Hand-over after visiting a distributor that supplies car refinishers and furniture workshops.

They want a hand-held gravity-feed paint spray gun under their own label, 8,000 a year. Their painters spray thinned lacquer all day at 100 to 200 mm, and many now guess the air pressure from a gauge on the far wall.

What they need:
- At least 0.5 L of paint per filling.
- No more than 200 mm from front to back, over everything, for work in door shuts and cabinets.
- No more than 900 g with the cup empty.
- Working pressure about 2 bar, on workshop compressors that give 350 L/min. The line may stand at 8 bar.
- Pressure read and set at the gun, to 0.1 bar, up to 8 bar. No cable.
- Air must flow before paint and stop after it, from one trigger.
- Paint flow adjustable down to nothing, and spray shape from a round spot to a flat fan, both by hand.
- A full pull of no more than 25 N wherever the fingers lie on the trigger. It must also survive a 100 N snatch.
- Cup, strainer, needle, nozzle and air cap are stripped daily: by hand, with one spanner at most.

It must fit their antistatic hoses: a swivel nut with G1/4 female thread and a 60 degree cone, which needs 11 mm of free thread. The gun is earthed through that hose. It works in solvent vapour and is flushed with thinner.

The maker is a medium-sized air-tool and fittings firm. It has turning, milling, grinding, presswork, welding and an assembly room with air test benches. Its regular suppliers cover sand, die and investment casting, forging, extrusion, sintering, plastic and rubber moulding, springs, plating and anodising, seals, standard fasteners, and circuit boards.

The designer's answer:

**What the brief means in numbers**

The trigger does two jobs in sequence, so I need two strokes on one pull. The air parts must hold 8 bar even though the gun sprays at 2. A 100 N snatch 80 mm below the trigger pivot becomes 100 × 80 / 28 = 286 N where the trigger pushes, 28 mm below the pivot.

**1. Carrying half a litre above the hand**

The cup is 85 mm across and leans back 24 degrees. An upright cup would put the paint about 52 mm further forward. With 0.65 kg of paint that adds 0.65 × 9.81 × 0.052 = 0.33 N·m for the wrist to hold. The price is about 0.1 L of filling when the needle is level.

The cup is HDPE, with a side wall that thins from 1.7 mm at the bottom to 1.4 mm below the rim's flange. Cup and lid seal on 15 degree cones drawn together by threads, so they need no rubber that thinner could swell.

**2. Air first, paint second**

The air valve is a hollow brass stem round the needle. The trigger pushes the stem; after 1.5 mm its tail meets a collar on the needle, which then lifts 3.5 mm. On release the needle shuts first.

The alternative is a separate valve under the needle. With its bore 18 mm lower, its 14 N spring acts at 46 mm from the pivot instead of 28. With the fingers high on the trigger, 60 mm below the pivot, the springs would then need (14 × 46 + 13.5 × 28) / 60 = 17 N, against 12.6 N here. The 12 N or so that I estimate there for seal friction and air would then break the 25 N limit.

- Valve: a cone on an acetal seat of 8.5 mm bore. Air stands behind it, so 8 bar adds about 24 N of closing force.
- Springs: 9 N on the valve and 9.4 N on the needle when shut, together 27 N at full pull. Their wire is 0.9 and 0.8 mm thick; 0.1 mm more on the same mean coil diameter would make that 43 N, and the pull high on the trigger 43 × 28 / 60 + 12 = 32 N.
- Stem: 76.5 mm long with a 3.4 mm bore, drilled from both ends, about 11 diameters each way.
- Trigger: 1.5 mm stainless 304, pressed to a channel. In a snatch its two arms, 8.3 mm wide, carry 186 N × 24.5 mm. That gives about 133 MPa, against a yield near 205 MPa.

**3. Metering and breaking up the paint**

The stainless tip has a 1.3 mm orifice, my starting size for thinned lacquer. The needle closes on the edge where a 60 degree cone meets the orifice. Its point is clear of the orifice after 2 mm of lift, so 3.5 mm opens it fully. The paint knob carries the stop for the needle; 3.5 turns inwards reduce the lift to nothing.

The air cap has a 3.4 mm hole round the 2.4 mm nozzle, four 0.8 mm face holes and four 1.4 mm horn jets. Together they open 4.55 + 2.01 + 6.16 = 12.7 mm². At 2 bar in the cap, ideal choked flow is about 450 L/min; a discharge factor of 0.7 leaves about 315.

Horn air passes a 7 mm ball on a 4 mm port. Screwed shut, it leaves a round spot; 2.5 turns open it. The tip's tail tightens into a 90 degree cone, which parts paint from air. A PTFE washer parts centre air from horn air.

**4. Reading 0.1 bar at the gun**

A 40 mm dial gauge has about 71 mm of scale at 15 mm radius. For 10 bar that is 0.7 mm per 0.1 bar, too fine to set by, and the dial sticks out. I use a 0 to 10 bar sensor, a two-digit display and a controller to link them in a tube inside the grip, with a 3 V cell behind the tube. The sensor taps the air after the valve, so it reads what goes to the cap while the gun sprays.

A screwed sleeve below the grip throttles the air over a 1.5 mm stroke. Two O-rings seal it, and their friction holds the setting.

**5. One body for all these bores**

The body is forged 6061-T6. Brass is easier to thread, but the grip alone holds about 40 cm³ of metal, so brass would add some 230 g and break the 900 g limit. Die casting risks pores that leak between the airways. At 8,000 a year a forging die is worthwhile.

Forging asks for a parting plane down the middle, 3 degrees of draft and rounded edges. The airways are straight drillings. The one from valve to fan bore ends about 130 mm from the heel, so a short drill runs in an extension through the gauge bore.

The grip rakes 16 degrees. At 25 degrees the regulator would stretch the gun to about 204 mm. The air inlet has a plain 12 mm shank, 6 mm long, which takes the hose's leverage off its thread.

**Making the pieces**

- Forged, machined, anodised: body and air cap. The body's threads are masked to keep an earth path.
- Turned aluminium: collar, knobs and sleeve, with flutes milled by a round cutter; gauge tube and plug, nickel-plated for contact; the window's bezel.
- Turned stainless 303: tip, needle, packing nut, pivot pin and screw, both inlets.
- Turned brass: stem, gland, guide housing, needle collar, packing follower, spring stop, fan bush and stem, regulator core, stop nut. Threads get reliefs and chamfers.
- Acetal: valve seat, slip ring, zero ring, marker ring.
- Moulded: cup, lid and vent plug in HDPE; filter frame in PP over a nylon mesh. They need even walls and draft.
- Bought: O-rings, PTFE seals, sensor, display, controller, cell, glass, set screw. Springs are coiled, and the air cap's clip is bent, to my sizes.

**Order of assembly**

1. Seal the paint inlet, air inlet, glass and bezel into the body.
2. From behind, fit the gland and valve seat.
3. Fit the packing in its nut, then the stem, valve spring and guide housing.
4. Fit the tip, the needle, its spring and stop, and the paint knob.
5. Fit the fan regulator, then hang the trigger.
6. Solder the gauge, pot it in its tube, and slide it in with set screw, cell and plug.
7. Slip on the marker ring and screw on the regulator, then cap and collar.
8. Fit filter, cup, lid and vent plug. Test.

**Check against the brief**

- 8,000 a year: met by the processes chosen; tooling is not costed.
- 0.5 L: met. About 0.65 L to the brim with the cup upright, 0.55 L with the needle level.
- 200 mm: met, about 179 mm from horns to regulator nut.
- 900 g: met on an estimate of about 800 g, to be weighed.
- 350 L/min at 2 bar: to be tested.
- 8 bar: to be tested for leaks. With the trigger released, the guide housing is the largest closure under air; it sees 0.8 × 184 = 147 N on an M16 thread. With the trigger pulled it is the air cap: up to 0.8 × 1,140 = 912 N on the collar's M38 thread, to be tested too.
- Pressure to 0.1 bar, no cable: not met yet. The cell, sensor, controller and two-digit display are there, but the software that reads the sensor and shows bar and tenths has still to be written, and the sensor's error specified.
- Setting to 0.1 bar at the gun: missed with the line at 8 bar. The sleeve only throttles, over 1.5 turns. 2 bar in the cap takes a gap of 12.7 × 3 / 9 = 4.2 mm², or 0.12 mm of stroke, so 0.1 bar is about 1.5 degrees of turn. If line pressure changes, so does the setting. A pressure regulator has to replace the sleeve.
- Air before and after paint: met, 1.5 mm lead.
- Paint to nothing, round spot to fan: met as strokes; the pattern is to be tested.
- 25 N pull: to be tested. I estimate about 18 N at 80 mm below the pivot, and 27 × 28 / 60 + 12 = 24.6 N at 60 mm. Seal friction is only estimated, so the pull has to be tested, and also that valve and needle still shut against that friction. At the stem the 12 N is 12 × 60 / 28 = 26 N; if most of it is friction, the 9 N spring won't shut the valve, and the seals need less squeeze. Test the start of the pull with the line at 8 bar too: opening the valve then takes (9 + 24) × 28 / 60 = 15.4 N at 60 mm before friction, more than the springs' 12.6 N at full pull. That leaves 9.6 N for friction; beyond it the seat bore must shrink.
- 100 N snatch: the trigger's arms hold by the sum above, and at about 166 MPa with a finger 93 mm down; their root corners, its notched web and the rest of the gun are to be tested.
- Daily stripping: met. The tip needs a 13 mm spanner, the rest hands. Deeper service needs 14 and 17 mm spanners, 1.5, 6, 7 and 9 mm hex keys and two screwdrivers.
- Hose: met, G1/4 male, 60 degree seat, 11 mm free.
- Earthing: resistance to be tested.
- Thinner: FFKM rings on the stem and PTFE at the paint; soak test to come.
- Solvent vapour: missed. The gauge's electronics have still to be assessed. A spark could light the vapour, so before release board, controller, sensor, display and cell must form an intrinsically safe circuit, certified for spray areas. The spark energy and heat that cell and board can give have to be worked out and limited; that may take more room in the tube.

The model doesn't have the intrinsically safe circuit or the pressure regulator yet.

Weak spots still open: the steel trigger bears on softer brass and will wear it, so the stem's nose needs a harder cap. Slanting airways pass the paint bore with thin walls, 1.1 mm at the least; drill wander has to be worked out. The regulator sleeve is in the way of drawing the gauge plug straight out for a new cell, so the regulator must come off first.

design.py (build123d, millimetres) builds the pieces and their assembly, and ends with product, the parts list, where each made piece names the folder of its shop programs. Its other words: bodies: what moves as one, the first standing still; joins: how the copies of a body hold; joints: a tree, each at 0 in the pose drawn; flexible: thin and springy; stops: copies that meet at the end of a range; followers: pushed along until they touch; springs: their two ends; order: each copy with the way it comes from, and how far; show: about six seconds of the product at work; stands: false if it is held, hung or bolted down; in_place: wound, tied or threaded where it sits; yearly: how many are made in a year; spec: the ratings, loads, sizes and flows of such a product; lead: screwed in along its way. Part 1 of 2:

FILE: design.py
"""Gravity-feed paint spray gun with a digital gauge in its grip."""
from collections import namedtuple
from functools import cache
from math import cos, radians, sin, sqrt, tan

from build123d import *


Thread = namedtuple("Thread", "d pitch start end")  # start: the tip of a male thread, the mouth of a female one
Spring = namedtuple("Spring", "wire outer coils free fitted")
Flutes = namedtuple("Flutes", "count cutter root")
G_QUARTER = (13.16, 1.337)  # G1/4, ISO 228
PLAY, GRIP_FIT, GLUE_GAP, KEY_PLAY = 0.04, 0.03, 0.06, 0.1
CORD, GROOVE_W, GROOVE_DEPTH, LEAD_IN, SEAL_DEPTH = 1.5, 2.1, 1.2, 0.3, 3  # O-rings and their bores
O_RINGS = {"Stem seal": 5.5, "Seat seal": 10.5, "Housing seal": 13.5, "Fan seal": 6.5, "Upper sleeve seal": 15, "Lower sleeve seal": 12.5, "Gauge seal": 5.5, "Sensor seal": 3, "Plug seal": 13.5}
DRILL_POINT = tan(radians(31))


def axis(x, z, lean):
    """A place in the gun's middle plane whose Z leans back from upright."""
    return Location((x, 0, z), (0, lean, 0))


# Axes. The body's origin lies on the needle, at the shoulder behind the collar.
CUP_LEAN, FAN_LEAN, GRIP_LEAN = 24, 85.5, 164
NEEDLE, CUP, FAN, GAUGE = axis(0, 0, 90), axis(8.5, 0, CUP_LEAN), axis(81, 19.6, FAN_LEAN), axis(71, 0, GRIP_LEAN)
INLET = GAUGE * Pos(-19.5, 0, 116.5)
PIVOT_X, PIVOT_Z = 40.5, 28
PIVOT = Pos(PIVOT_X, 0, PIVOT_Z) * Rot(90, 0, 0)
WINDOW_AT, SET_SCREW_AT = 32, 20.5
WINDOW = GAUGE * Pos(0, -8, WINDOW_AT) * Rot(90, 0, 0)
SET_SCREW = GAUGE * Pos(0, 9.6, SET_SCREW_AT) * Rot(-90, 0, 0)  # on the far side

# Strokes
AIR_LEAD, NEEDLE_LIFT, FAN_STROKE, SLEEVE_STROKE = 1.5, 3.5, 2.5, 1.5
TRIGGER_GAP, TRIGGER_SLACK, TRIGGER_SWING = 0.8, 1.43, 9.39  # free play at the packing nut in mm and degrees, and the pull

# Forging of the body: outlines are (x, z, corner radius)
DRAFT, SKIN = 3, 1.5
FRAME = [(12, 9.5), (56.8, 9.5, 6), (89.3, -99, 40), (90.5, -112.5), (131.5, -107), (123, -80, 90), (96.5, -25, 14),
         (127, -16.5), (127, 10.3), (83.2, 10.3), (83.2, 28.3), (56, 27, 14), (41.5, 36, 10), (20, 27)]
FRAME_EDGES = [(110, -50, 9), (100, 10, 9), (70, -40, 5), (70, 28, 6), (110, -112, 1.5)]
FLANK = Plane.XZ.offset(8).rotated((0, 0, -1.6))
SPUR_TOP, SPUR_PLAN = -11.8, [(95, 3), (95, -11.4), (106, -11.4, 20), (126, -5.5, 5), (126.5, 3)]
FINGER_REST = [(59, -73.3, 4, 2.2), (67.5, -71.3, 6, 3.2), (77, -69, 7.2, 4.8), (88, -67, 7.6, 8)]  # x, z, half width, half height
VALVE_BOSS_X, VALVE_BOSS_R, HEAD_D, HEAD_BACK, CUP_BOSS_D = 44.5, 8.2, 41, 23, 22
PIVOT_BOSS_D, PIVOT_BOSS_W, PIVOT_PAD = 11.2, 20, 0.7  # the milled cheeks keep the trigger's notch clear of the needle
RIBS, RIB_PITCH, RIB_TOP, RIB_DEPTH, RIB_RING, RIB_CUT = 13, 4.5, -47.5, 0.6, 13, 1.3

# Stations along the axes
HEAD_FACE, CHAMBER_FLOOR, TIP_FLOOR, PACKING_FLOOR, GLAND_STEP, SEAT_STEP, BARREL_FACE = -9, -6, 5, 14.3, 61, 80, 101
CUP_FACE, FAN_SEAT, NOSE_FLOOR, GAUGE_STEP, PLUG_FACE = 37, -52, 9.5, 17, 113.2

# Bores of the body: (diameter, station of the floor)
TIP_RING, TIP_RING_SUNK, TIP_CONE_D = (22.4, 25), 0.8, 9.6  # the tip is tightened into a 90 degree cone, which parts paint from air
INLET_PILOT = 6  # the air inlet's plain shank takes the hose's leverage off its thread
HORN_GROOVE_D, NEEDLE_HOLE, SEAT_BORE, GAUGE_BORE, GAUGE_NOSE, SEAL_BORE = 34, 3.4, 13, 14, 8, 16.4
PIVOT_D, BEZEL_D, WINDOW_D, FAN_PORT = 5, 18.5, 13, 4
HEAD_THREAD = Thread(38, 1, HEAD_FACE, 0)
TIP_TAP, PACKING_TAP = Thread(12, 1, CHAMBER_FLOOR, TIP_FLOOR - 1.5), Thread(10, 1, HEAD_BACK + 1, 15.8)
GLAND_TAP, HOUSING_TAP = Thread(12, 1, GLAND_STEP, VALVE_BOSS_X - 2.5), Thread(16, 1, BARREL_FACE - SEAL_DEPTH, 90.5)
PAINT_TAP, FAN_TAP = Thread(14, 1, CUP_FACE, 25.5), Thread(12, 1, 0, -11.5)
PLUG_TAP, INLET_TAP, SET_SCREW_TAP = Thread(16, 1, PLUG_FACE - SEAL_DEPTH, 100), Thread(12, 1, -INLET_PILOT, -18.5), Thread(3, 0.5, 1.5, -3.5)
Bore = namedtuple("Bore", "place mouth steps taps")
FRONT_BORE = Bore(NEEDLE, HEAD_FACE, [(TIP_RING[0], CHAMBER_FLOOR), (11, TIP_FLOOR), (6.5, 11), (NEEDLE_HOLE, PACKING_FLOOR + 1)], [TIP_TAP])
VALVE_BORE = Bore(NEEDLE, BARREL_FACE, [(SEAL_BORE, HOUSING_TAP.start), (15, SEAT_STEP), (SEAT_BORE, GLAND_STEP), (11, VALVE_BOSS_X - 4), (9, PACKING_FLOOR)], [HOUSING_TAP, GLAND_TAP, PACKING_TAP])
PAINT_BORE = Bore(CUP, CUP_FACE + 3, [(CUP_BOSS_D + 2, CUP_FACE), (13, 24), (4.5, 0)], [PAINT_TAP])
FAN_BORE = Bore(FAN, 0, [(11, -17), (9, FAN_SEAT)], [FAN_TAP])
GAUGE_BORES = Bore(GAUGE, PLUG_FACE + 4, [(18.4, PLUG_FACE), (SEAL_BORE, PLUG_TAP.start), (15, 98.5), (GAUGE_BORE, GAUGE_STEP)], [PLUG_TAP])
INLET_BORE = Bore(INLET, 4, [(16.6, 0), (12.1, -INLET_PILOT), (11, -21)], [INLET_TAP])
WINDOW_BORE = Bore(WINDOW, 3, [(BEZEL_D, 0), (WINDOW_D, -5.5)], [])
BORES = [FRONT_BORE, VALVE_BORE, PAINT_BORE, FAN_BORE, GAUGE_BORES, INLET_BORE, WINDOW_BORE]
LEAD_INS = [(VALVE_BORE, SEAL_BORE, BARREL_FACE, 30), (VALVE_BORE, SEAT_BORE, SEAT_STEP, 30),  # for O-rings: diameter, station, angle
            (GAUGE_BORES, SEAL_BORE, PLUG_FACE, 30), (GAUGE_BORES, GAUGE_NOSE, GAUGE_STEP, 45)]
AIRWAYS = {  # diameter, from, to
    "fan seat": (FAN_PORT, (FAN * Pos(0, 0, FAN_SEAT)).position, (FAN * Pos(0, 0, FAN_SEAT - 5)).position),
    "gauge tap": (GAUGE_NOSE, (GAUGE * Pos(0, 0, GAUGE_STEP)).position, (GAUGE * Pos(0, 0, NOSE_FLOOR)).position),
    "supply": (7, (INLET * Pos(0, 0, -17)).position, Vector(84.8, 0, -4)),
    "valve to fan bore": (6, (GAUGE * Pos(0, 0, NOSE_FLOOR)).position, (GAUGE * Pos(0, 0, -17.5)).position),
    "centre air": (4, Vector(CHAMBER_FLOOR - 1, -5.8, 6.9), Vector(35, -4.9, 18)),
    "horn air": (3.8, Vector(CHAMBER_FLOOR - 1, 13.6, 5), Vector(25.9, 1.4, 15.1))}
BARREL_SHELF, FAN_SHELF = SPUR_TOP + 1.3, -8.4

# Air cap, collar and tip, measured from the head's face
COLLAR_D, COLLAR_FRONT, COLLAR_LIP, COLLAR_BORE = 42, -12, -10, 37
COLLAR_TAP, COLLAR_FLUTES = Thread(*HEAD_THREAD[:2], 8.3, -1.85), Flutes(12, 4, 40.8)
CAP_SEAL, CAP_SEAL_LIP, COLLAR_MOUTH, CLIP_RAMP = (34.2, 38.1, 2), 0.2, 39, 1.8  # the seal lies in the relief behind the collar's thread
CAP_D, CAP_FLANGE_D, CAP_FLANGE, CAP_FRONT, CAP_FACE_D, CAP_HOLE, CAP_CHAMBER = 34.5, 36.6, -9, -14.8, 12.5, 3.4, -8
CAP_DOME = [(CAP_FACE_D, CAP_FRONT), (CAP_D, COLLAR_FRONT - 0.3)]
HORN_R, HORN_BORE, HORN_BORE_END, JET_D, JET_ANGLE, JETS = 14, 3, -20.5, 1.4, 60, (-16, -19)
HORN = [(-11.5, 7, 17.1, 14), (-15.5, 9.8, 16.9, 7.5), (-23.5, 11.6, 16.5, 5.4)]  # z, inner and outer radius, width
FACE_HOLE_D, FACE_HOLES = 0.8, (-5.5, -3.5, 3.5, 5.5)
CLIP_WIRE, CLIP_D, CLIP_AT, CLIP_ANGLE = 1.2, 36.7, -6, 320
ORIFICE, NOZZLE_D, TIP_FRONT, TIP_SEAT, TIP_FLANGE, TIP_HEX_END, SPANNER = 1.3, 2.4, -15, -13, -3, -7, 13
TIP_THREAD, TIP_HOLES, TIP_HOLE_D, TIP_HOLE_R = Thread(*TIP_TAP[:2], 11, 1), 6, 2.5, 8.8
TIP_BORE, TIP_THROAT, SEAT_ANGLE, TIP_SPIGOT, PTFE_LEFT = 6.5, 6, 30, 22.1, 0.8  # PTFE is squeezed by a fifth
TIP_SEAL = (22, TIP_RING[1], TIP_RING_SUNK / PTFE_LEFT)  # stretched on the tip's spigot, it parts centre air from horn air
THROAT_END = TIP_SEAT + (TIP_THROAT - ORIFICE) / 2 / tan(radians(SEAT_ANGLE))
TIP_STEP = THROAT_END + (TIP_BORE - TIP_THROAT) / 2 * DRILL_POINT

# Needle and packing
NEEDLE_D, NEEDLE_TAPER, NEEDLE_POINT, NEEDLE_GRIP, NEEDLE_FIT = 3, 10, 0.6, 10, 0.015
NEEDLE_SEAT, NEEDLE_SHANK, NEEDLE_TAIL = HEAD_FACE + TIP_SEAT, NEEDLE_D - PLAY, NEEDLE_D + NEEDLE_FIT
PACKING_D, PACKING_L, PACKING_LIP, PACKING_WASHER, FOLLOWER_L, PACKING_ROOM = 5.9, 3, 0.12, (4.3, 9, 0.8), 2, 11
PACKING_X, PACKING_NUT_X = PACKING_FLOOR + PACKING_WASHER[2], PACKING_FLOOR + PTFE_LEFT * PACKING_WASHER[2]
PACKING_THREAD, PACKING_HEX_END, FOLLOWER_END = Thread(*PACKING_TAP[:2], 2.4, 10), 14.5, PACKING_X + PACKING_L + FOLLOWER_L
PACKING_SPRING = Spring(0.7, 5.5, 2.5, 6.6, round(PACKING_NUT_X + PACKING_ROOM - FOLLOWER_END, 2))  # when free, it leaves the packing's lips gripped in the nut

# Trigger
SHEET, WEB_X, FORK_W, BLADE_W, EYE_D = 1.5, 32.5, 23.4, 17, 11.5
CHANNEL_DEPTH, EYE_HOLE, NOTCH_W, TRIGGER_BLENDS = 14.5, PIVOT_D + 0.2, NEEDLE_D + 0.6, ((-58, -34), (-86, -101))
TRIGGER_FRONT = [(WEB_X - PIVOT_X, 8), (WEB_X - PIVOT_X, -39), (-1, -53), (-1, -93), (-11.5, -99.5)]
TRIGGER_SIDE = [(-4.2, 0), (-4.2, -24.5, 1.5), (-14, -24.5), (-14, -92), (-9.8, -96), (-7.8, -99.6), (7.5, -97, 11), (7.5, -53, 15), (4, -37, 15), (4.2, 0)]
PIN_L, SCREW_HEAD_D, SCREW_HEAD_H, SLOT_W, SLOT_DEPTH = FORK_W + 0.8, 10, 2.6, 1, 1.2
PIN_TAP, SCREW_THREAD = Thread(3, 0.5, -PIN_L, 7.5 - PIN_L), Thread(3, 0.5, -6, 0)
PIN_FLOOR = PIN_TAP.end + 1.5

# Air valve and paint knob
STEM_D, STEM_PLAY, STEM_BORE, STEM_FRONT, STEM_BACK, POPPET_BACK = 6, 0.15, 3.4, WEB_X + SHEET, 110.5, 2
SEAT_D, SEAT_FLANGE, SEAT_GRIP, SEAT_GROOVE = 8.5, 2.5, 0.02, -3.2
SEAT_EDGE = SEAT_STEP + SEAT_FLANGE
GLAND_THREAD, GLAND_KEY, GLAND_HEAD, GLAND_SOCKET = Thread(*GLAND_TAP[:2], -16, 0), 6, 3, 5
GLAND_GROOVE, HOUSING_GROOVE = -13.5, 3.5
HOUSING_THREAD, KNOB_THREAD = Thread(*HOUSING_TAP[:2], -9, 0), Thread(14, 1, 21, 7)
HOUSING_KEY, HOUSING_SOCKET, HOUSING_POCKET, HOUSING_ROOM = 9, 6, 1.5, 7.5
KNOB_X, KNOB_L, KNOB_FLOOR, STOP_FLANGE, STOP_PIN, STOP_GRIP = 113.5, 23, 21, 2, 3, 0.15
KNOB_TAP, KNOB_FLUTES = Thread(*KNOB_THREAD[:2], 0, 14), Flutes(8, 4, 16.8)
KNOB_BAND_D, KNOB_BAND_L, ZERO_RING_D, ZERO_RING_L = 16.6, 5, 18.6, 4.5
ZERO_TICK, ZERO_TICK_L = Flutes(1, 1, ZERO_RING_D - 0.5), 2.5
COLLAR_X, NEEDLE_FLANGE = STEM_BACK + AIR_LEAD, 2
STOP_X = KNOB_X + KNOB_FLOOR - STOP_FLANGE
VALVE_SPRING = Spring(0.9, 10.2, 7.5, 27.5, BARREL_FACE + HOUSING_POCKET - SEAT_EDGE - POPPET_BACK)
NEEDLE_SPRING = Spring(0.8, 7.3, 11, 26.5, STOP_X - COLLAR_X - NEEDLE_FLANGE)

# Fan regulator
BUSH_THREAD, BUSH_NOSE, BUSH_HEX, BUSH_BORE = Thread(*FAN_TAP[:2], -10, 0), -10.5, 14, 7
BUSH_TAP, FAN_THREAD = Thread(8, 1, BUSH_NOSE, -1), Thread(8, 1, -2.5, BUSH_NOSE)
BALL_D, FAN_GROOVE, FAN_KNOB_AT, KNURL_D, KNURL_L = 7, 4, 12, 5, 8
BALL_AT = FAN_SEAT + FAN_STROKE + sqrt(BALL_D**2 - FAN_PORT**2) / 2
FAN_KNOB_L, FAN_KNOB_FLOOR, FAN_FLUTES = 14, KNURL_L + 1.5, Flutes(6, 4, 13.4)

# Paint inlet and filter, from the cup boss; cup and lid, from the inlet's flange
PAINT_THREAD, INLET_FLANGE, FILTER_BORE, FILTER_FLOOR, PAINT_KEY = Thread(*PAINT_TAP[:2], -10, 0), 2.2, 11, -9, 6
CUP_THREAD, NECK_TAP = Thread(16, 1.5, 20, 5.5), Thread(16, 1.5, 0, 18)  # the neck is tapped after moulding
SEAL_CONE, CONE_FIT = 2 * tan(radians(15)), 0.08  # neck and lid seal on cones
NECK_MOUTH, NECK_GAP, LID_GAP = 17.2, 0.8, 2  # the threads can draw the cones in by these gaps before a face lands
NECK_CONE_L = (NECK_MOUTH - NECK_TAP.d) / SEAL_CONE
FILTER_SEAT, FILTER_TAPER, FILTER_AT, FILTER_RIBS = 9.5, 1 / 12, FILTER_FLOOR + 2, (0, 3, 6)  # a taper in the inlet wedges the filter
FILTER_D, FILTER_L, FILTER_POST, FILTER_WINDOW, MESH_T, MESH_AT = 8, 26, 2, (9.5, 23.5), 0.12, 8
FILTER_ROOM = [(0, FILTER_L - 1), (FILTER_D - 2.5, FILTER_L - 1), (FILTER_D - 2, 0)]
CUP_WALL, CUP_NECK_D, CUP_D, CUP_TOP_D, CUP_FLANGE, CUP_RIM, CUP_MOUTH = 1.7, 22.5, 85, 90, 131, 153.5, 85.4
CUP_TROUGH, CUP_THROAT = CUP_FLANGE + 8, [(17.5, 18.3), (14.5, 16)]
LID_LEAD, LID_STARTS, BEAD_H, BEAD_PLAY, BEAD_AT = 12, 2, 0.8, 0.15, 146.5  # a buttress thread, shallow enough to strip off the lid's core
BEAD_CREST, BEAD_FLANKS, BEAD_CHORD = 1.6, (12, 35), 80  # the steep flank bears
BEAD_R, LID_BORE = (CUP_TOP_D + BEAD_H) / 2 + BEAD_PLAY, CUP_TOP_D + 2 * BEAD_H + 3 * BEAD_PLAY
LID_D, LID_SKIRT, LID_RIBS, VENT_SEAT, VENT_TIP, VENT_HEAD, VENT_RIBS = 97, -16.5, 24, 15, -5, 16, 12
VENT_D, VENT_TAPER, VENT_GAP = 12.8, 1 / 8, 1  # the plug is pushed into a taper, and its head stays clear of the lid
VENT_ARM, VENT_BORE, VENT_ROOM = Pos(29, 0, 3.5) * Rot(0, 90, 0), [(0, -26), (2.4, -26), (3, 0)], [(0, 5.3), (9.4, 5.3), (9.8, -7.5)]

# Air inlet and flow regulator
INLET_THREAD, HOSE_THREAD, INLET_HEX, INLET_HOLE = Thread(*INLET_TAP[:2], -17, -INLET_PILOT), Thread(*G_QUARTER, 23, 8.5), 14, 7
REGULATOR_AT, CORE_FLOOR, CORE_BORE, CORE_PORT_D, CORE_PORTS, CORE_HEX, CORE_FLATS = 13, 14.5, 7, 3, (24.5, 30.5), 17, (6, 11)
CORE_TAP, CORE_THREAD, TAIL_THREAD = Thread(*G_QUARTER, 0, 12.3), Thread(19, 1, 18, CORE_FLATS[1]), Thread(*G_QUARTER, 54.5, 38)
SLEEVE_BORES, CORE_GROOVES, CORE_WALL, SLEEVE_EDGE = (17.5, 15), (20.3, 33.3), (26.3, 28.7), 28.5
HOSE_CONE, HOSE_STUD = 10.4, 11  # 60 degree seat and free length of a G1/4 hose nipple, BS 5200
SLEEVE_TAP, SLEEVE_FLUTES, STOP_NUT_TAP = Thread(*CORE_THREAD[:2], 13, 19.7), Flutes(12, 5, 22.2), Thread(*G_QUARTER, 0, TAIL_THREAD.start - HOSE_STUD - TAIL_THREAD.end)

# Gauge, from the step of its bore
TUBE_L, TUBE_BORE, TUBE_NOSE, TUBE_GROOVE, SENSOR_D, SENSOR_AT, SENSOR_L = 72, 11.5, -7, -5, 9.5, 2, 4.5
SET_SCREW_L, TUBE_POCKET = 4, (3.2, 4.5)
TUBE_NOTCHES, NOTCH, TUBE_WINDOW, DISPLAY = (10, 32, 57), (4, 6), (9, 14), (8, 12, 3)
BOARD_W, BOARD_L, BOARD_T, BOARD_AT, LEAD_PITCH = 11.2, 62, 0.8, SENSOR_AT + SENSOR_L, 2
BOARD_BACK, LEAD, POTTING_L, SENSOR_RECESS = 1.1, (0.6, 0.3, 2), 2, O_RINGS["Sensor seal"] + 2 * CORD  # the spring finger presses the board's back edges on the tube's bore
BOARD_FACE, DISPLAY_AT = BOARD_BACK - BOARD_T, WINDOW_AT - GAUGE_STEP
CONTROLLER, CONTROLLER_AT = (4, 4, 0.9), 25  # from the board's front end
FINGER_AT, FINGER_W, FINGER_L, FINGER_T, FINGER_H = 51.5, 2, 5, 0.12, 6.6  # drawn free; it carries plus from the tube to the board
CELL_D, CELL_L, CELL_AT, CONTACT_D, CONTACT_L = 11.6, 10.8, TUBE_L + 0.5, 1.5, 8  # CR1/3N
PLUG_THREAD, PLUG_KEY, PLUG_HEAD, PLUG_SOCKET, PLUG_FLOOR = Thread(*PLUG_TAP[:2], -12, 0), 7, 3.5, 5, -6.5
PLUG_AT = PLUG_FACE + 0.4  # the plug lands on the tube, not on the body: that joint carries the cell's plus
PLUG_HOLE = PLUG_HEAD - PLUG_SOCKET - 1.5
CELL_SPRING = Spring(0.8, 11, 2.5, 10.5, round(PLUG_AT + PLUG_FLOOR - GAUGE_STEP - CELL_AT - CELL_L, 1))  # too wide for the minus cap of a reversed cell
GLASS_D, GLASS_T = 15, 1.5


def outline(plane, *corners):
    """A face from (u, v) corners; a third number rounds the corner."""
    with BuildSketch() as sketch:
        Polygon(*[c[:2] for c in corners], align=None)
        for u, v, *radius in corners:
            if radius:
                fillet(sketch.vertices().sort_by_distance((u, v, 0))[0], *radius)
    return plane * sketch.sketch


def half(*corners):
    """The half section of a round piece from (diameter, z) corners."""
    return outline(Plane.XZ, *[(d / 2, *rest) for d, *rest in corners])


def male(thread):
    """Corners of a male thread: chamfer, crest, and the relief at its shoulder."""
    d, pitch, start, end = thread
    way, root, relief = (1 if end > start else -1), round(d - 1.4 * pitch, 1), max(round(1.5 * pitch, 1), 1.5)
    return [(root, start), (d, start + way * (d - root) / 2), (d, end - way * relief), (root, end - way * relief), (root, end)]


def female(thread):
    """Corners of a tapped thread, down to its tap drill."""
    return [(thread.d, thread.start), (thread.d, thread.end), (core_hole(thread), thread.end)]

def relieved(thread):
    """Corners of a screw-cut female thread that ends in a relief."""
    d, pitch, start, end = thread
    run_out = end - (1.7 if end > start else -1.7) * pitch
    return [(d, start), (d, run_out), (d + 0.2, run_out), (d + 0.2, end)]


def core_hole(thread):
    return round(thread.d - thread.pitch, 1)


def groove(d, root, z):
    """Corners of an O-ring groove that begins at z."""
    return [(d, z), (root, z), (root, z + GROOVE_W), (d, z + GROOVE_W)]


def sealed(thread):
    """Corners of a male thread whose relief holds an O-ring."""
    return male(thread)[:2] + groove(thread.d, SEAL_BORE - 2 * GROOVE_DEPTH, thread.end - SEAL_DEPTH) + [(thread.d, thread.end)]


def rod(d, z0, z1):
    return Pos(0, 0, (z0 + z1) / 2) * Solid.make_cylinder(d / 2, abs(z1 - z0), Plane.XY.offset(-abs(z1 - z0) / 2))

def hexagon(across, z):
    with BuildSketch(Plane.XY.offset(z)) as sketch:
        RegularPolygon(across / 2, 6, major_radius=False)
    return sketch.sketch


def drilling(d, start, end):
    """A drilled hole with its point."""
    length = (end - start).length
    with BuildPart() as hole:
        revolve(half((0, 0), (d, 0), (d, length), (0, length + d / 2 * DRILL_POINT)), Axis.Z)
    return Plane(start, z_dir=end - start) * hole.part


def flutes(form, z0, z1):
    return [Rot(0, 0, 360 * k / form.count) * Pos((form.root + form.cutter) / 2, 0) * rod(form.cutter, z0, z1) for k in range(form.count)]


def drafted(corners, width=13, angle=DRAFT):
    """One die's side of a forged slab."""
    with BuildPart() as slab:
        extrude(outline(Plane.XZ, *corners), width, dir=(0, -1, 0))
        draft(slab.faces().filter_by(Axis.Y, reverse=True), Plane.XZ, angle)
    return slab.part


def nearest(shapes, *point):
    return min(shapes, key=lambda shape: shape.distance_to(point))


def blended(one, other, radius):
    """Two forged halves as one, with a fillet where they meet."""
    other = other.split(Plane.XZ)
    both = one + other
    return both.fillet(radius, [e for e in new_edges(one, other, combined=both) if e.center().Y < -0.01])


@cache
def make_forging():
    with BuildPart() as frame:
        add(drafted(FRAME))
        split(bisect_by=FLANK, keep=Keep.BOTTOM)
        for x, z, radius in FRAME_EDGES:
            fillet(nearest(frame.faces().filter_by(Axis((0, 0, 0), FLANK.z_dir))[0].edges(), x, -10, z), radius)
    with BuildPart() as spur:
        extrude(outline(Plane.XY.offset(SPUR_TOP), *SPUR_PLAN), 25, dir=(0, 0, -1))
        fillet(nearest(spur.faces().sort_by(Axis.Z)[-1].edges(), 115, -9, SPUR_TOP), 2)
    behind = BARREL_FACE + SKIN
    over_spur = drafted([(behind, 15), (behind, -32), (135, -32), (135, 15)], angle=-DRAFT) - spur.part.rotate(Axis((0, 0, SPUR_TOP), (1, 0, 0)), DRAFT)
    with BuildPart() as head:
        revolve(NEEDLE * half((0, HEAD_FACE - 3), (3, HEAD_FACE - 3), (HEAD_D, HEAD_FACE - 1, 1.5), (HEAD_D, 7, 22), (20, HEAD_BACK, 3), (3, HEAD_BACK + 0.5), (0, HEAD_BACK + 0.5)), Axis(NEEDLE))
        split(bisect_by=Plane.XZ)
    with BuildPart() as cup_boss:
        revolve(CUP * half((0, 0), (CUP_BOSS_D + 1.5, 0), (CUP_BOSS_D - 0.5, 55), (0, 55)), Axis(CUP))
    with BuildPart() as valve_boss:
        add(drafted([(VALVE_BOSS_X, 14), (VALVE_BOSS_X, -VALVE_BOSS_R), (70, -VALVE_BOSS_R), (70, 14)], VALVE_BOSS_R))
        for x, z, radius in (55, -8, 7.5), (44, 5, 1.5):
            fillet(nearest(valve_boss.faces().sort_by(Axis.Y)[0].edges(), x, -10, z), radius)
    with BuildPart() as finger_rest:
        for x, z, width, height in FINGER_REST:
            with BuildSketch(Plane.YZ.offset(x)), Locations((0, z)):
                Ellipse(width, height)
        loft()
        fillet(finger_rest.edges().sort_by(Axis.X)[0], 1.1)
    with BuildPart() as rib_groove:
        with BuildSketch(Plane.YZ), Locations((-RIB_RING - RIB_CUT, 0)):
            Circle(RIB_CUT)
        revolve(axis=Axis.Z, revolution_arc=110)
    back = Wire([e for e in outline(Plane.XZ, *FRAME).edges() if e.center().X > 100 and -100 < e.center().Z < -20])
    with BuildPart() as forging:
        side = blended(blended(head.part, cup_boss.part, 5), frame.part - over_spur, 2.5)
        add(blended(blended(side, valve_boss.part, 1.5), finger_rest.part, 3))
        top = CUP_FACE + SKIN
        add(CUP * drafted([(-15, top), (11.5, top, 1), (22, top + 12), (22, 60), (-15, 60)], angle=-DRAFT), mode=Mode.SUBTRACT)
        with BuildSketch(Plane(PIVOT)):
            Circle(PIVOT_BOSS_D / 2)
        extrude(amount=PIVOT_BOSS_W / 2 + PIVOT_PAD, taper=DRAFT)
        for k in range(RIBS):
            spot = back.intersect(Plane.XY.offset(RIB_TOP - k * RIB_PITCH))[0].center()
            add(Location(spot, (0, GRIP_LEAN - 180, 0)) * Pos(-RIB_DEPTH - RIB_RING, 0) * rib_groove.part, mode=Mode.SUBTRACT)
        mirror(about=Plane.XZ)
    return forging.part


def make_body():
    with BuildPart() as body:
        add(make_forging())
        revolve(NEEDLE * half((0, HEAD_FACE), *male(HEAD_THREAD), (46, 0), (46, HEAD_FACE - 4), (0, HEAD_FACE - 4)), Axis(NEEDLE), mode=Mode.SUBTRACT)
        add(NEEDLE * (rod(HORN_GROOVE_D, HEAD_FACE, CHAMBER_FLOOR) - rod(TIP_RING[1], HEAD_FACE, CHAMBER_FLOOR)), mode=Mode.SUBTRACT)
        add(NEEDLE * rod(HORN_GROOVE_D, HEAD_FACE, HEAD_FACE + TIP_RING_SUNK), mode=Mode.SUBTRACT)
        revolve(NEEDLE * half((0, TIP_FLOOR), (TIP_CONE_D, TIP_FLOOR), (0, TIP_FLOOR + TIP_CONE_D / 2)), Axis(NEEDLE), mode=Mode.SUBTRACT)
        add([PIVOT * rod(PIVOT_BOSS_D, side * PIVOT_BOSS_W / 2, side * FORK_W) for side in (-1, 1)], mode=Mode.SUBTRACT)
        for place, shelf in (NEEDLE * Pos(0, 0, BARREL_FACE), BARREL_SHELF), (FAN, FAN_SHELF):
            with Locations(place * Pos(-shelf, 0)):
                Box(22, 30, 5, align=(Align.MAX, Align.CENTER, Align.MIN), mode=Mode.SUBTRACT)
        for place, mouth, steps, taps in BORES:
            with BuildSketch(place * Rot(90, 0, 0)):
                for d, z0, z1 in [(d, mouth, floor) for d, floor in steps] + [(tap.d, tap.start, tap.end) for tap in taps]:
                    with Locations((d / 4, (z0 + z1) / 2)):
                        Rectangle(d / 2, abs(z1 - z0))
            revolve(axis=Axis(place), mode=Mode.SUBTRACT)
        for bore, d, station, angle in LEAD_INS:
            r = d / 2 + LEAD_IN
            revolve(bore.place * half((0, station), (2 * r, station), (0, station - r / tan(radians(angle)))), Axis(bore.place), mode=Mode.SUBTRACT)
        for airway in AIRWAYS.values():
            add(drilling(*airway), mode=Mode.SUBTRACT)
        add(SET_SCREW * rod(SET_SCREW_TAP.d, SET_SCREW_TAP.start, SET_SCREW_TAP.end), mode=Mode.SUBTRACT)
        add(PIVOT * rod(PIVOT_D, -FORK_W, FORK_W), mode=Mode.SUBTRACT)
    return body.part


def make_horns():
    with BuildPart() as horns:
        for z, inner, outer, width in HORN:
            with BuildSketch(Plane.XY.offset(z)), Locations((0, (inner + outer) / 2)):
                RectangleRounded(width, outer - inner, 0.42 * min(width, outer - inner))
        loft(ruled=True)
        fillet(horns.faces().sort_by(Axis.Z)[0].edges(), 0.8)
        mirror(about=Plane.XZ)
    return horns.part


def cap_holes():
    """Diameter, start and end of each hole in the cap."""
    slant = Vector(0, sin(radians(JET_ANGLE)), cos(radians(JET_ANGLE)))
    holes = [(HORN_BORE, Vector(0, HORN_R, 0), Vector(0, HORN_R, HORN_BORE_END))]
    holes += [(JET_D, Vector(0, HORN_R, z) - slant * 6, Vector(0, HORN_R, z)) for z in JETS]
    holes += [(d, Vector(0, -a.Y, a.Z), Vector(0, -b.Y, b.Z)) for d, a, b in holes]
    return holes + [(FACE_HOLE_D, Vector(0, y, CAP_FRONT - 0.5), Vector(0, y, CAP_FRONT + 4.5)) for y in FACE_HOLES]


def make_air_cap():
    chamber, back, slot, side = TIP_RING[0], -1.2, CLIP_D - 2.2 * CLIP_WIRE, CLIP_WIRE / 2 + 0.1
    with BuildPart() as cap:
        revolve(half((0, CAP_FRONT), *CAP_DOME, (CAP_D, CAP_FLANGE), (CAP_FLANGE_D, CAP_FLANGE), (CAP_FLANGE_D, CLIP_AT - side), (slot, CLIP_AT - side), (slot, CLIP_AT + side),
                     (CAP_FLANGE_D, CLIP_AT + side), (CAP_FLANGE_D, -CAP_SEAL[2]), (HORN_GROOVE_D - 0.2, -CAP_SEAL[2]), (HORN_GROOVE_D - 0.2, 1), (31.6, 1), (31.6, back),
                     (chamber + 2 * (back - TIP_FLANGE), back), (chamber, TIP_FLANGE), (chamber, CAP_CHAMBER), (0, CAP_CHAMBER - chamber / 2 * DRILL_POINT)), Axis.Z)
        add(make_horns())
        Hole(CAP_HOLE / 2)
        add([drilling(*hole) for hole in cap_holes()], mode=Mode.SUBTRACT)
    return cap.part


def make_cap_collar():
    """A cone behind the thread closes the clip as the cap is pushed in."""
    lip, slot, back = CAP_D + 0.2, CLIP_D + CLIP_WIRE, COLLAR_TAP.start
    with BuildPart() as collar:
        revolve(half((lip, COLLAR_FRONT), (38.5, COLLAR_FRONT, 1), (COLLAR_D, -2, 60), (COLLAR_D, back - 0.4), (COLLAR_D - 0.8, back),
                     (COLLAR_MOUTH, back), (COLLAR_TAP.d, back - (COLLAR_MOUTH - COLLAR_TAP.d) / 2), *relieved(COLLAR_TAP)[1:], (COLLAR_BORE, COLLAR_TAP.end - CLIP_RAMP),
                     (COLLAR_BORE, CLIP_AT + 1.5), (slot, CLIP_AT + 1.5), (slot, CLIP_AT - 1), (COLLAR_BORE, CLIP_AT - 1), (COLLAR_BORE, COLLAR_LIP), (lip, COLLAR_LIP)), Axis.Z)
        add(flutes(COLLAR_FLUTES, COLLAR_FRONT, back), mode=Mode.SUBTRACT)
    return collar.part


def make_ring(inner, outer, length):
    with BuildPart() as ring:
        revolve(half((inner, 0), (outer, 0), (outer, length), (inner, length)), Axis.Z)
    return ring.part


def make_slip_ring():
    return make_ring(CAP_D + 0.2, COLLAR_BORE - 0.2, CAP_FLANGE - COLLAR_LIP)


def make_cap_seal():
    """A bought U-seal, open to the air inside. Its lips are drawn as before fitting; the spring between them is left undrawn."""
    inner, outer, gap = CAP_SEAL
    face, lip = gap / 2, gap / 2 + CAP_SEAL_LIP
    side = [(outer, face - 0.25), (CAP_FLANGE_D, face - 0.25), (inner + 1.2, lip), (inner + 0.4, lip), (inner, face), (inner, face - 0.25), (CAP_FLANGE_D, face - 0.6)]
    with BuildPart() as seal:
        revolve(half(*side, *[(d, -z) for d, z in side[::-1]]), Axis.Z)
    return seal.part


def make_cap_clip():
    with BuildPart() as clip:
        with BuildSketch(Plane.XZ), Locations((CLIP_D / 2, 0)):
            Circle(CLIP_WIRE / 2)
        revolve(axis=Axis.Z, revolution_arc=CLIP_ANGLE)
    return clip.part


def make_fluid_tip():
    """Its tail's cone takes the thread's pull; the flange stands clear of the head, on the tip seal."""
    seat, flange = TIP_RING
    cone = [(d, TIP_FLOOR - HEAD_FACE + (TIP_CONE_D - d) / 2) for d in (TIP_CONE_D - 0.2, TIP_BORE + 0.7)]
    with BuildPart() as tip:
        revolve(half((ORIFICE, TIP_FRONT), (NOZZLE_D, TIP_FRONT), (NOZZLE_D, TIP_FRONT + 1.7), (11, TIP_HEX_END), (11, TIP_FLANGE), (seat, TIP_FLANGE),
                     (flange, TIP_FLANGE + (flange - seat) / 2), (flange, 0), (TIP_SPIGOT, 0), (TIP_SPIGOT, TIP_THREAD.end), *male(TIP_THREAD)[::-1],
                     (cone[0][0], TIP_THREAD.start), *cone, (TIP_BORE, cone[1][1]), (TIP_BORE, TIP_STEP), (TIP_THROAT, THROAT_END), (ORIFICE, TIP_SEAT)), Axis.Z)
        add(extrude(hexagon(SPANNER, TIP_HEX_END), TIP_FLANGE - TIP_HEX_END, mode=Mode.PRIVATE) - rod(8, TIP_HEX_END, 0))
        with PolarLocations(TIP_HOLE_R, TIP_HOLES, 30):
            Hole(TIP_HOLE_D / 2)
    return tip.part


def make_needle():
    """Its origin is where the taper meets the seat."""
    along = lambda d: (d - ORIFICE) / 2 / tan(radians(NEEDLE_TAPER))
    shank, tail, collar = NEEDLE_SHANK, NEEDLE_TAIL, COLLAR_X - NEEDLE_SEAT
    with BuildPart() as needle:
        revolve(half((0, along(NEEDLE_POINT)), (NEEDLE_POINT, along(NEEDLE_POINT)), (shank, along(shank)), (shank, collar), (tail, collar),
                     (tail, collar + NEEDLE_GRIP - 0.6), (tail - 0.6, collar + NEEDLE_GRIP), (0, collar + NEEDLE_GRIP)), Axis.Z)
    return needle.part


def make_needle_collar():
    """The needle is pressed home on the floor of its hole."""
    end = STOP_X - STOP_PIN - NEEDLE_LIFT - COLLAR_X
    with BuildPart() as collar:
        revolve(half((NEEDLE_D, 0), (7.4, 0), (8, 0.3), (8, NEEDLE_FLANGE), (5.4, NEEDLE_FLANGE), (5.4, end - 0.5), (4.4, end), (0, end),
                     (0, NEEDLE_GRIP), (NEEDLE_D, NEEDLE_GRIP)), Axis.Z)
    return collar.part


def make_packing():
    """A bought U-seal. Its thin lips face the paint and are drawn as before fitting; the spring between them is left undrawn."""
    inner, outer = NEEDLE_SHANK - 2 * PACKING_LIP, PACKING_D + 2 * PACKING_LIP
    with BuildPart() as packing:
        revolve(half((PACKING_D, 0), (outer, 0.3), (outer, 1.8), (PACKING_D, 2.2), (PACKING_D, PACKING_L), (NEEDLE_D, PACKING_L), (NEEDLE_D, 2.2), (inner, 1.8), (inner, 0.3), (NEEDLE_D, 0)), Axis.Z)
        add(rod(outer - 1, 0, 2.2) - rod(inner + 1, 0, 2.2), mode=Mode.SUBTRACT)
    return packing.part


def make_packing_follower():
    """Its spring keeps the packing on its washer as the needle draws back."""
    return make_ring(NEEDLE_HOLE, PACKING_D - 0.1, FOLLOWER_L)


def hex_corners(across, z0, z1):
    """Corners of the chamfered round that a hexagon is cut from."""
    d = round(across / cos(radians(30)), 1) + 0.2
    return [(across - 0.4, z0), (d, z0 + 0.7), (d, z1 - 0.7), (across - 0.4, z1)]


def make_packing_nut():
    """Its nose seals on the washer; its tail ends the trigger's free play."""
    nose, tail = male(PACKING_THREAD)[0][0], WEB_X - TRIGGER_GAP - PACKING_NUT_X
    with BuildPart() as nut:
        revolve(half((PACKING_D + LEAD_IN, 0), (nose, 0), *male(PACKING_THREAD), *hex_corners(SPANNER, PACKING_THREAD.end, PACKING_HEX_END), (8, PACKING_HEX_END), (8, tail),
                     (NEEDLE_HOLE, tail), (NEEDLE_HOLE, PACKING_ROOM), (PACKING_D, PACKING_ROOM), (PACKING_D, 0.26)), Axis.Z)
        extrude(hexagon(SPANNER, 0), 30, both=True, mode=Mode.INTERSECT)
    return nut.part


def channel(width, radius, inset):
    with BuildSketch() as section:
        with Locations((0, inset)):
            Rectangle(width - 2 * inset, CHANNEL_DEPTH - inset, align=(Align.CENTER, Align.MIN))
        fillet(section.vertices().group_by(Axis.Y)[0], radius - inset)
    return section.sketch


def trigger_form(section):
    """A loft along the trigger's front of section(width, radius): square at the fork, round under the finger."""
    with BuildLine(Plane.XZ) as front:
        FilletPolyline(*TRIGGER_FRONT, radius=[20, 16, 9])
    with BuildPart() as form:
        for k in range(33):
            point, way = front.line @ (k / 32), front.line % (k / 32)
            fork, tip = (sin(radians(90 * min(max((point.Z - z0) / (z1 - z0), 0), 1))) ** 2 for z0, z1 in TRIGGER_BLENDS)
            with BuildSketch(Plane(point, x_dir=(0, 1, 0), z_dir=(min(way.X, 0), 0, way.Z))):
                add(section(BLADE_W + (FORK_W - BLADE_W) * fork - 2 * tip, 7 - 3 * fork - 3 * tip))
        loft()
    return form.part


def make_trigger():
    """Its origin is the pivot."""
    with BuildPart() as trigger:
        add(trigger_form(lambda *size: channel(*size, 0) - channel(*size, SHEET)))
        with BuildSketch(Plane.XZ):
            add(outline(Plane.XY, *TRIGGER_SIDE))
            Circle(EYE_D / 2)
            Circle(EYE_HOLE / 2, mode=Mode.SUBTRACT)
        extrude(amount=FORK_W, both=True, mode=Mode.INTERSECT)
        with BuildSketch(Plane.YZ.offset(WEB_X - PIVOT_X)), Locations((0, 3.8 - PIVOT_Z)):
            SlotCenterToCenter(8, NOTCH_W, rotation=90)
        extrude(amount=3, both=True, mode=Mode.SUBTRACT)
    return trigger.part


def slotted_head(*shank):
    with BuildPart() as screw:
        revolve(half(*shank, (SCREW_HEAD_D, 0), (SCREW_HEAD_D, SCREW_HEAD_H, 1), (0, SCREW_HEAD_H)), Axis.Z)
        with Locations((0, 0, SCREW_HEAD_H)):
            Box(SCREW_HEAD_D + 2, SLOT_W, 2 * SLOT_DEPTH, mode=Mode.SUBTRACT)
    return screw.part


def make_pivot_pin():
    d, hole = PIVOT_D - PLAY, core_hole(PIN_TAP)
    return slotted_head((0, PIN_FLOOR + hole / 2 * DRILL_POINT), (hole, PIN_FLOOR), *female(PIN_TAP)[::-1], (d - 0.6, -PIN_L), (d, 0.3 - PIN_L), (d, 0))


def make_pivot_screw():  # on the far side
    return slotted_head((0, SCREW_THREAD.start), *male(SCREW_THREAD))

def make_valve_stem():
    """Its origin is where the cone meets the seat. The trigger bears on its nose; its shoulder lands on the housing before the spring closes."""
    d, front, back = STEM_D - STEM_PLAY, STEM_FRONT - SEAT_EDGE, STEM_BACK - SEAT_EDGE
    guide, shoulder = VALVE_SPRING.outer - 2 * VALVE_SPRING.wire - 0.9, POPPET_BACK + VALVE_SPRING.fitted - AIR_LEAD - NEEDLE_LIFT - 0.3
    with BuildPart() as stem:
        revolve(half((STEM_BORE, front), (d - 0.3, front), (d, front + 0.5), (d, (d - SEAT_D) / 2), (SEAT_D + 2, 1), (SEAT_D + 2, POPPET_BACK),
                     (guide, POPPET_BACK), (guide, shoulder), (d, shoulder), (d, back - 0.6), (d - 0.4, back), (STEM_BORE, back)), Axis.Z)
    return stem.part

def make_valve_seat():
    """The valve spring and the air hold its flange on the step of the bore."""
    d = SEAT_BORE + SEAT_GRIP
    with BuildPart() as seat:
        revolve(half((SEAT_D, -6), (d - 0.8, -6), (d, -5.3), *groove(d, SEAT_BORE - 2 * GROOVE_DEPTH, SEAT_GROOVE), (d, 0), (14.8, 0), (14.8, SEAT_FLANGE), (SEAT_D, SEAT_FLANGE)), Axis.Z)
    return seat.part


def make_valve_gland():
    front, head = GLAND_THREAD.start, SEAT_BORE - 0.3
    with BuildPart() as gland:
        revolve(half((STEM_D, GLAND_HEAD), (head, GLAND_HEAD), (head, 0), *male(GLAND_THREAD)[::-1], (STEM_D, front),
                     *groove(STEM_D, STEM_D + 2 * GROOVE_DEPTH, GLAND_GROOVE)), Axis.Z)
        extrude(hexagon(GLAND_KEY + KEY_PLAY, GLAND_HEAD), -GLAND_SOCKET, mode=Mode.SUBTRACT)
    return gland.part


def make_guide_housing():
    front, back, neck, room = HOUSING_THREAD.start, KNOB_THREAD.start, male(KNOB_THREAD)[0][0], HOUSING_KEY + KEY_PLAY
    with BuildPart() as housing:
        revolve(half((VALVE_SPRING.outer + 1, front), *sealed(HOUSING_THREAD), (19, 0), (19, 3.7), (17.4, 4.5), (neck, 4.5),
                     *male(KNOB_THREAD)[-2::-1], (room, back), (room, HOUSING_ROOM), (STEM_D, HOUSING_ROOM),
                     *groove(STEM_D, STEM_D + 2 * GROOVE_DEPTH, HOUSING_GROOVE)[::-1], (STEM_D, HOUSING_POCKET), (VALVE_SPRING.outer + 1, HOUSING_POCKET)), Axis.Z)
        extrude(hexagon(room, back), -HOUSING_SOCKET, mode=Mode.SUBTRACT)
    return housing.part


def make_paint_knob():
    with BuildPart() as knob:
        revolve(half((KNOB_BAND_D - 0.6, 0), (KNOB_BAND_D, 0.3), (KNOB_BAND_D, KNOB_BAND_L), (18, KNOB_BAND_L + 0.7), (18, 15, 30), (15.5, KNOB_L, 1.5), (0, KNOB_L), (0, KNOB_FLOOR),
                     (core_hole(KNOB_TAP), KNOB_FLOOR), *female(KNOB_TAP)[::-1]), Axis.Z)
        add(flutes(KNOB_FLUTES, 0, KNOB_L), mode=Mode.SUBTRACT)
    return knob.part


def make_zero_ring():
    """It is turned on the shut knob until its tick is on top."""
    with BuildPart() as ring:
        add(make_ring(KNOB_BAND_D - 0.06, ZERO_RING_D, ZERO_RING_L))
        add(flutes(ZERO_TICK, 0, ZERO_TICK_L), mode=Mode.SUBTRACT)
    return ring.part


def make_spring_stop():
    """The needle spring's end coil grips its pin."""
    d, pin = core_hole(KNOB_TAP) - 0.2, NEEDLE_SPRING.outer - 2 * NEEDLE_SPRING.wire + STOP_GRIP
    with BuildPart() as stop:
        revolve(half((0, -STOP_PIN), (4.6, -STOP_PIN), (pin, -1), (pin, 0), (d, 0), (d, STOP_FLANGE), (0, STOP_FLANGE)), Axis.Z)
    return stop.part


def make_fan_bush():
    nose = male(BUSH_THREAD)[0][0]
    with BuildPart() as bush:
        revolve(half((nose, BUSH_NOSE), *male(BUSH_THREAD), *hex_corners(BUSH_HEX, 0, 4.5), (12.5, 4.5), (12.5, 8.5), (11.5, 9), (BUSH_BORE, 9),
                     *groove(BUSH_BORE, BUSH_BORE + 2 * GROOVE_DEPTH, FAN_GROOVE)[::-1], *female(BUSH_TAP)[::-1]), Axis.Z)
        extrude(hexagon(BUSH_HEX, 0), 30, both=True, mode=Mode.INTERSECT)
    return bush.part


def make_fan_stem():
    d, end = BUSH_BORE - 0.1, FAN_KNOB_AT + KNURL_L
    with BuildPart() as stem:
        revolve(half((0, BALL_AT), (6, BALL_AT + 1.8), (4.5, BALL_AT + 3.2), (4.5, BUSH_NOSE - 4), (9.5, BUSH_NOSE - 1.5), (9.5, BUSH_NOSE), *male(FAN_THREAD)[:0:-1],
                     (d, FAN_THREAD.start), (d, FAN_KNOB_AT - 1), (d - 0.8, FAN_KNOB_AT),
                     (KNURL_D + GRIP_FIT, FAN_KNOB_AT), (KNURL_D + GRIP_FIT, end - 0.5), (KNURL_D - 0.6, end), (0, end)), Axis.Z)
        with Locations((0, 0, BALL_AT)):
            Sphere(BALL_D / 2)
        split(bisect_by=Plane.XY.offset(BALL_AT - 3.2))
    return stem.part


def make_fan_knob():
    floor, band = FAN_KNOB_FLOOR, FAN_FLUTES.root - 0.2
    with BuildPart() as knob:
        revolve(half((KNURL_D, 0), (band - 0.6, 0), (band, 0.3), (band, 3.3), (14.6, 4), (14.6, 8, 30), (12.8, FAN_KNOB_L, 1.5), (0, FAN_KNOB_L), (0, floor + KNURL_D / 2 * DRILL_POINT), (KNURL_D, floor)), Axis.Z)
        add(flutes(FAN_FLUTES, 0, FAN_KNOB_L), mode=Mode.SUBTRACT)
    return knob.part


def make_paint_inlet():
    nose, key = male(PAINT_THREAD)[0][0], PAINT_KEY + KEY_PLAY
    cone = [(NECK_MOUTH + CONE_FIT + (INLET_FLANGE + NECK_GAP - z) * SEAL_CONE, z) for z in (INLET_FLANGE, CUP_THREAD.end)]
    with BuildPart() as inlet:
        revolve(half((key, -12.5), (nose - 2, -12.5), (nose, -11.5), *male(PAINT_THREAD), (19, 0), (19, INLET_FLANGE), *cone, *male(CUP_THREAD)[::-1],
                     (FILTER_BORE, CUP_THREAD.start), (FILTER_BORE, FILTER_FLOOR + (FILTER_BORE - FILTER_SEAT) / FILTER_TAPER), (FILTER_SEAT, FILTER_FLOOR), (key, FILTER_FLOOR)), Axis.Z)
        extrude(hexagon(key, FILTER_FLOOR), -4, mode=Mode.SUBTRACT)
    return inlet.part


def make_filter_mesh():
    """A sleeve of woven gauze; its weave is left undrawn."""
    (top, end), (bottom, _) = FILTER_ROOM[1:]
    start = bottom + (top - bottom) * MESH_AT / end
    with BuildPart() as mesh:
        revolve(half((start, MESH_AT), (start + 2 * MESH_T, MESH_AT), (top + 2 * MESH_T, end), (top, end)), Axis.Z)
    return mesh.part


def make_filter():
    """A frame with two windows, moulded over the mesh."""
    foot = lambda z: FILTER_SEAT + 0.08 + (FILTER_AT - FILTER_FLOOR + z) * FILTER_TAPER
    ribs = [(foot(z + up) - less, z + up) for z in FILTER_RIBS for up, less in ((0, 1), (0.5, 0), (2, 0), (2.5, 1))]
    with BuildPart() as strainer:
        revolve(half(*ribs, (FILTER_D, 9), (FILTER_D, FILTER_L), (2.2, FILTER_L + 1), (2.2, 33), (0, 33), *FILTER_ROOM), Axis.Z)
        with Locations((0, 0, 33.5)):
            Sphere(2)
        with Locations((0, 0, sum(FILTER_WINDOW) / 2)), GridLocations(0, FILTER_POST + FILTER_D, 1, 2):
            Box(FILTER_D + 2, FILTER_D, FILTER_WINDOW[1] - FILTER_WINDOW[0], mode=Mode.SUBTRACT)
        add(make_filter_mesh(), mode=Mode.SUBTRACT)
    return strainer.part


def beads(way, z, turn):
    """The starts of the cup's thread (way 1) or the lid's (-1), each wound through turn degrees; z: the middle of the flank that bears."""
    rise, crest, root = LID_LEAD * turn / 360, BEAD_H / 2, -BEAD_H / 2 - 0.6
    steep, slope = (tan(radians(angle)) for angle in BEAD_FLANKS)
    top = crest * steep + BEAD_CREST
    corners = [(root, root * steep), (crest, crest * steep), (crest, top), (root, top + (crest - root) * slope)]
    with BuildPart() as bead:
        sweep(outline(Plane.XZ, *[(BEAD_R + way * r, z - rise / 2 + way * up) for r, up in corners]),
              Edge.make_helix(LID_LEAD, rise, BEAD_R, center=(0, 0, z - rise / 2)), is_frenet=True)
    return [Rot(0, 0, 360 * k / LID_STARTS - turn / 2) * bead.part for k in range(LID_STARTS)]


def make_cup():
    top, flange, neck, rim = CUP_D + 2.5, CUP_FLANGE, core_hole(NECK_TAP), CUP_RIM - LID_GAP
    with BuildPart() as cup:
        revolve(half((CUP_NECK_D - 0.4, 0), (CUP_NECK_D, 17.5, 4), (CUP_D, 40, 11), (top, flange - 4, 0.5), (top + 4, flange - 3.5), (top + 4.2, flange), (105, flange), (105.4, CUP_TROUGH),
                     (102, CUP_TROUGH), (101.6, flange + 2), (LID_BORE - 0.1, flange + 2), (LID_BORE - 0.3, CUP_TROUGH), (CUP_TOP_D + 0.2, CUP_TROUGH), (CUP_TOP_D - 0.1, rim),
                     (CUP_MOUTH + 1.5 * SEAL_CONE, rim), (CUP_MOUTH, rim - 1.5), (top - 2 * CUP_WALL + 0.6, flange - 4), (CUP_D - 2 * CUP_WALL, 41, 9.2), *CUP_THROAT,
                     (neck, NECK_CONE_L), (NECK_TAP.d, NECK_CONE_L), (NECK_MOUTH, 0)), Axis.Z)
        add([bead & Box(2 * CUP_TOP_D, BEAD_CHORD, 2 * CUP_RIM, mode=Mode.PRIVATE) for bead in beads(1, BEAD_AT, 140)])
        add(rod(NECK_TAP.d, NECK_TAP.start, NECK_TAP.end), mode=Mode.SUBTRACT)
    return cup.part


def make_lid():
    """Its origin is its underside, over the cup's rim."""
    plug = -LID_GAP - 2.5
    cone = [(CUP_MOUTH + CONE_FIT + (z + LID_GAP + 1.5) * SEAL_CONE, z) for z in (plug, 0)]
    mouth, well = VENT_SEAT - VENT_GAP, VENT_D - 8 * VENT_TAPER
    with BuildPart() as lid:
        revolve(half((LID_BORE + 0.4, LID_SKIRT), (LID_D + 0.4, LID_SKIRT), (LID_D - 0.4, 2, 1), (92.6, 2, 0.8), (92, 10.5), (89, 10.5), (88.4, 7, 0.8), (50, 12.3, 90), (16.4, 13, 0.8), (16.2, mouth),
                     (VENT_D, mouth), (well, mouth - 8), (well - 0.1, 3), (2, -0.5), (1.8, VENT_TIP), (4, VENT_TIP), (4.4, -1.7), (15.4, 2), (15.8, 11, 0.8), (50, 10.3, 88), (CUP_MOUTH - 2.6, 5.6, 0.8),
                     (CUP_MOUTH - 2.4, plug), *cone, (LID_BORE, 0)), Axis.Z)
        add(beads(-1, BEAD_AT - CUP_RIM - 0.02, 200))
        with BuildSketch(Plane.XY.offset(LID_SKIRT)), PolarLocations(LID_D / 2, LID_RIBS):
            RectangleRounded(3.6, 4, 1.4)
        extrude(amount=-LID_SKIRT, taper=1)
    return lid.part


def make_vent_plug():
    skirt, middle = [(VENT_D + 0.06 + (z + VENT_GAP) * VENT_TAPER, z) for z in (VENT_ROOM[-1][1], 0)], VENT_ARM.position.Z
    with BuildPart() as plug:
        revolve(half(*skirt, (VENT_HEAD - 0.2, 0), (VENT_HEAD, middle), (VENT_HEAD - 0.2, 6.8, 0.6), (0, 7.2), *VENT_ROOM), Axis.Z)
        with BuildSketch(Plane.XY.offset(middle)), PolarLocations(VENT_HEAD / 2 - 0.4, VENT_RIBS):
            Circle(0.9)
        extrude(amount=2.7, both=True, taper=1)
        add(VENT_ARM * rod(5, -24, 0))
        revolve(VENT_ARM * half(*VENT_BORE, (0, 0)), Axis(VENT_ARM), mode=Mode.SUBTRACT)
    return plug.part


def make_air_inlet():
    end = REGULATOR_AT + CORE_FLOOR - 1
    with BuildPart() as inlet:
        revolve(half((INLET_HOLE, INLET_THREAD.start), *male(INLET_THREAD), (INLET_THREAD.d, -INLET_PILOT), (INLET_THREAD.d, 0), *hex_corners(INLET_HEX, 0, HOSE_THREAD.end), *male(HOSE_THREAD)[::-1],
                     (male(HOSE_THREAD)[0][0], end), (INLET_HOLE, end)), Axis.Z)
        extrude(hexagon(INLET_HEX, 0), 30, both=True, mode=Mode.INTERSECT)
    return inlet.part
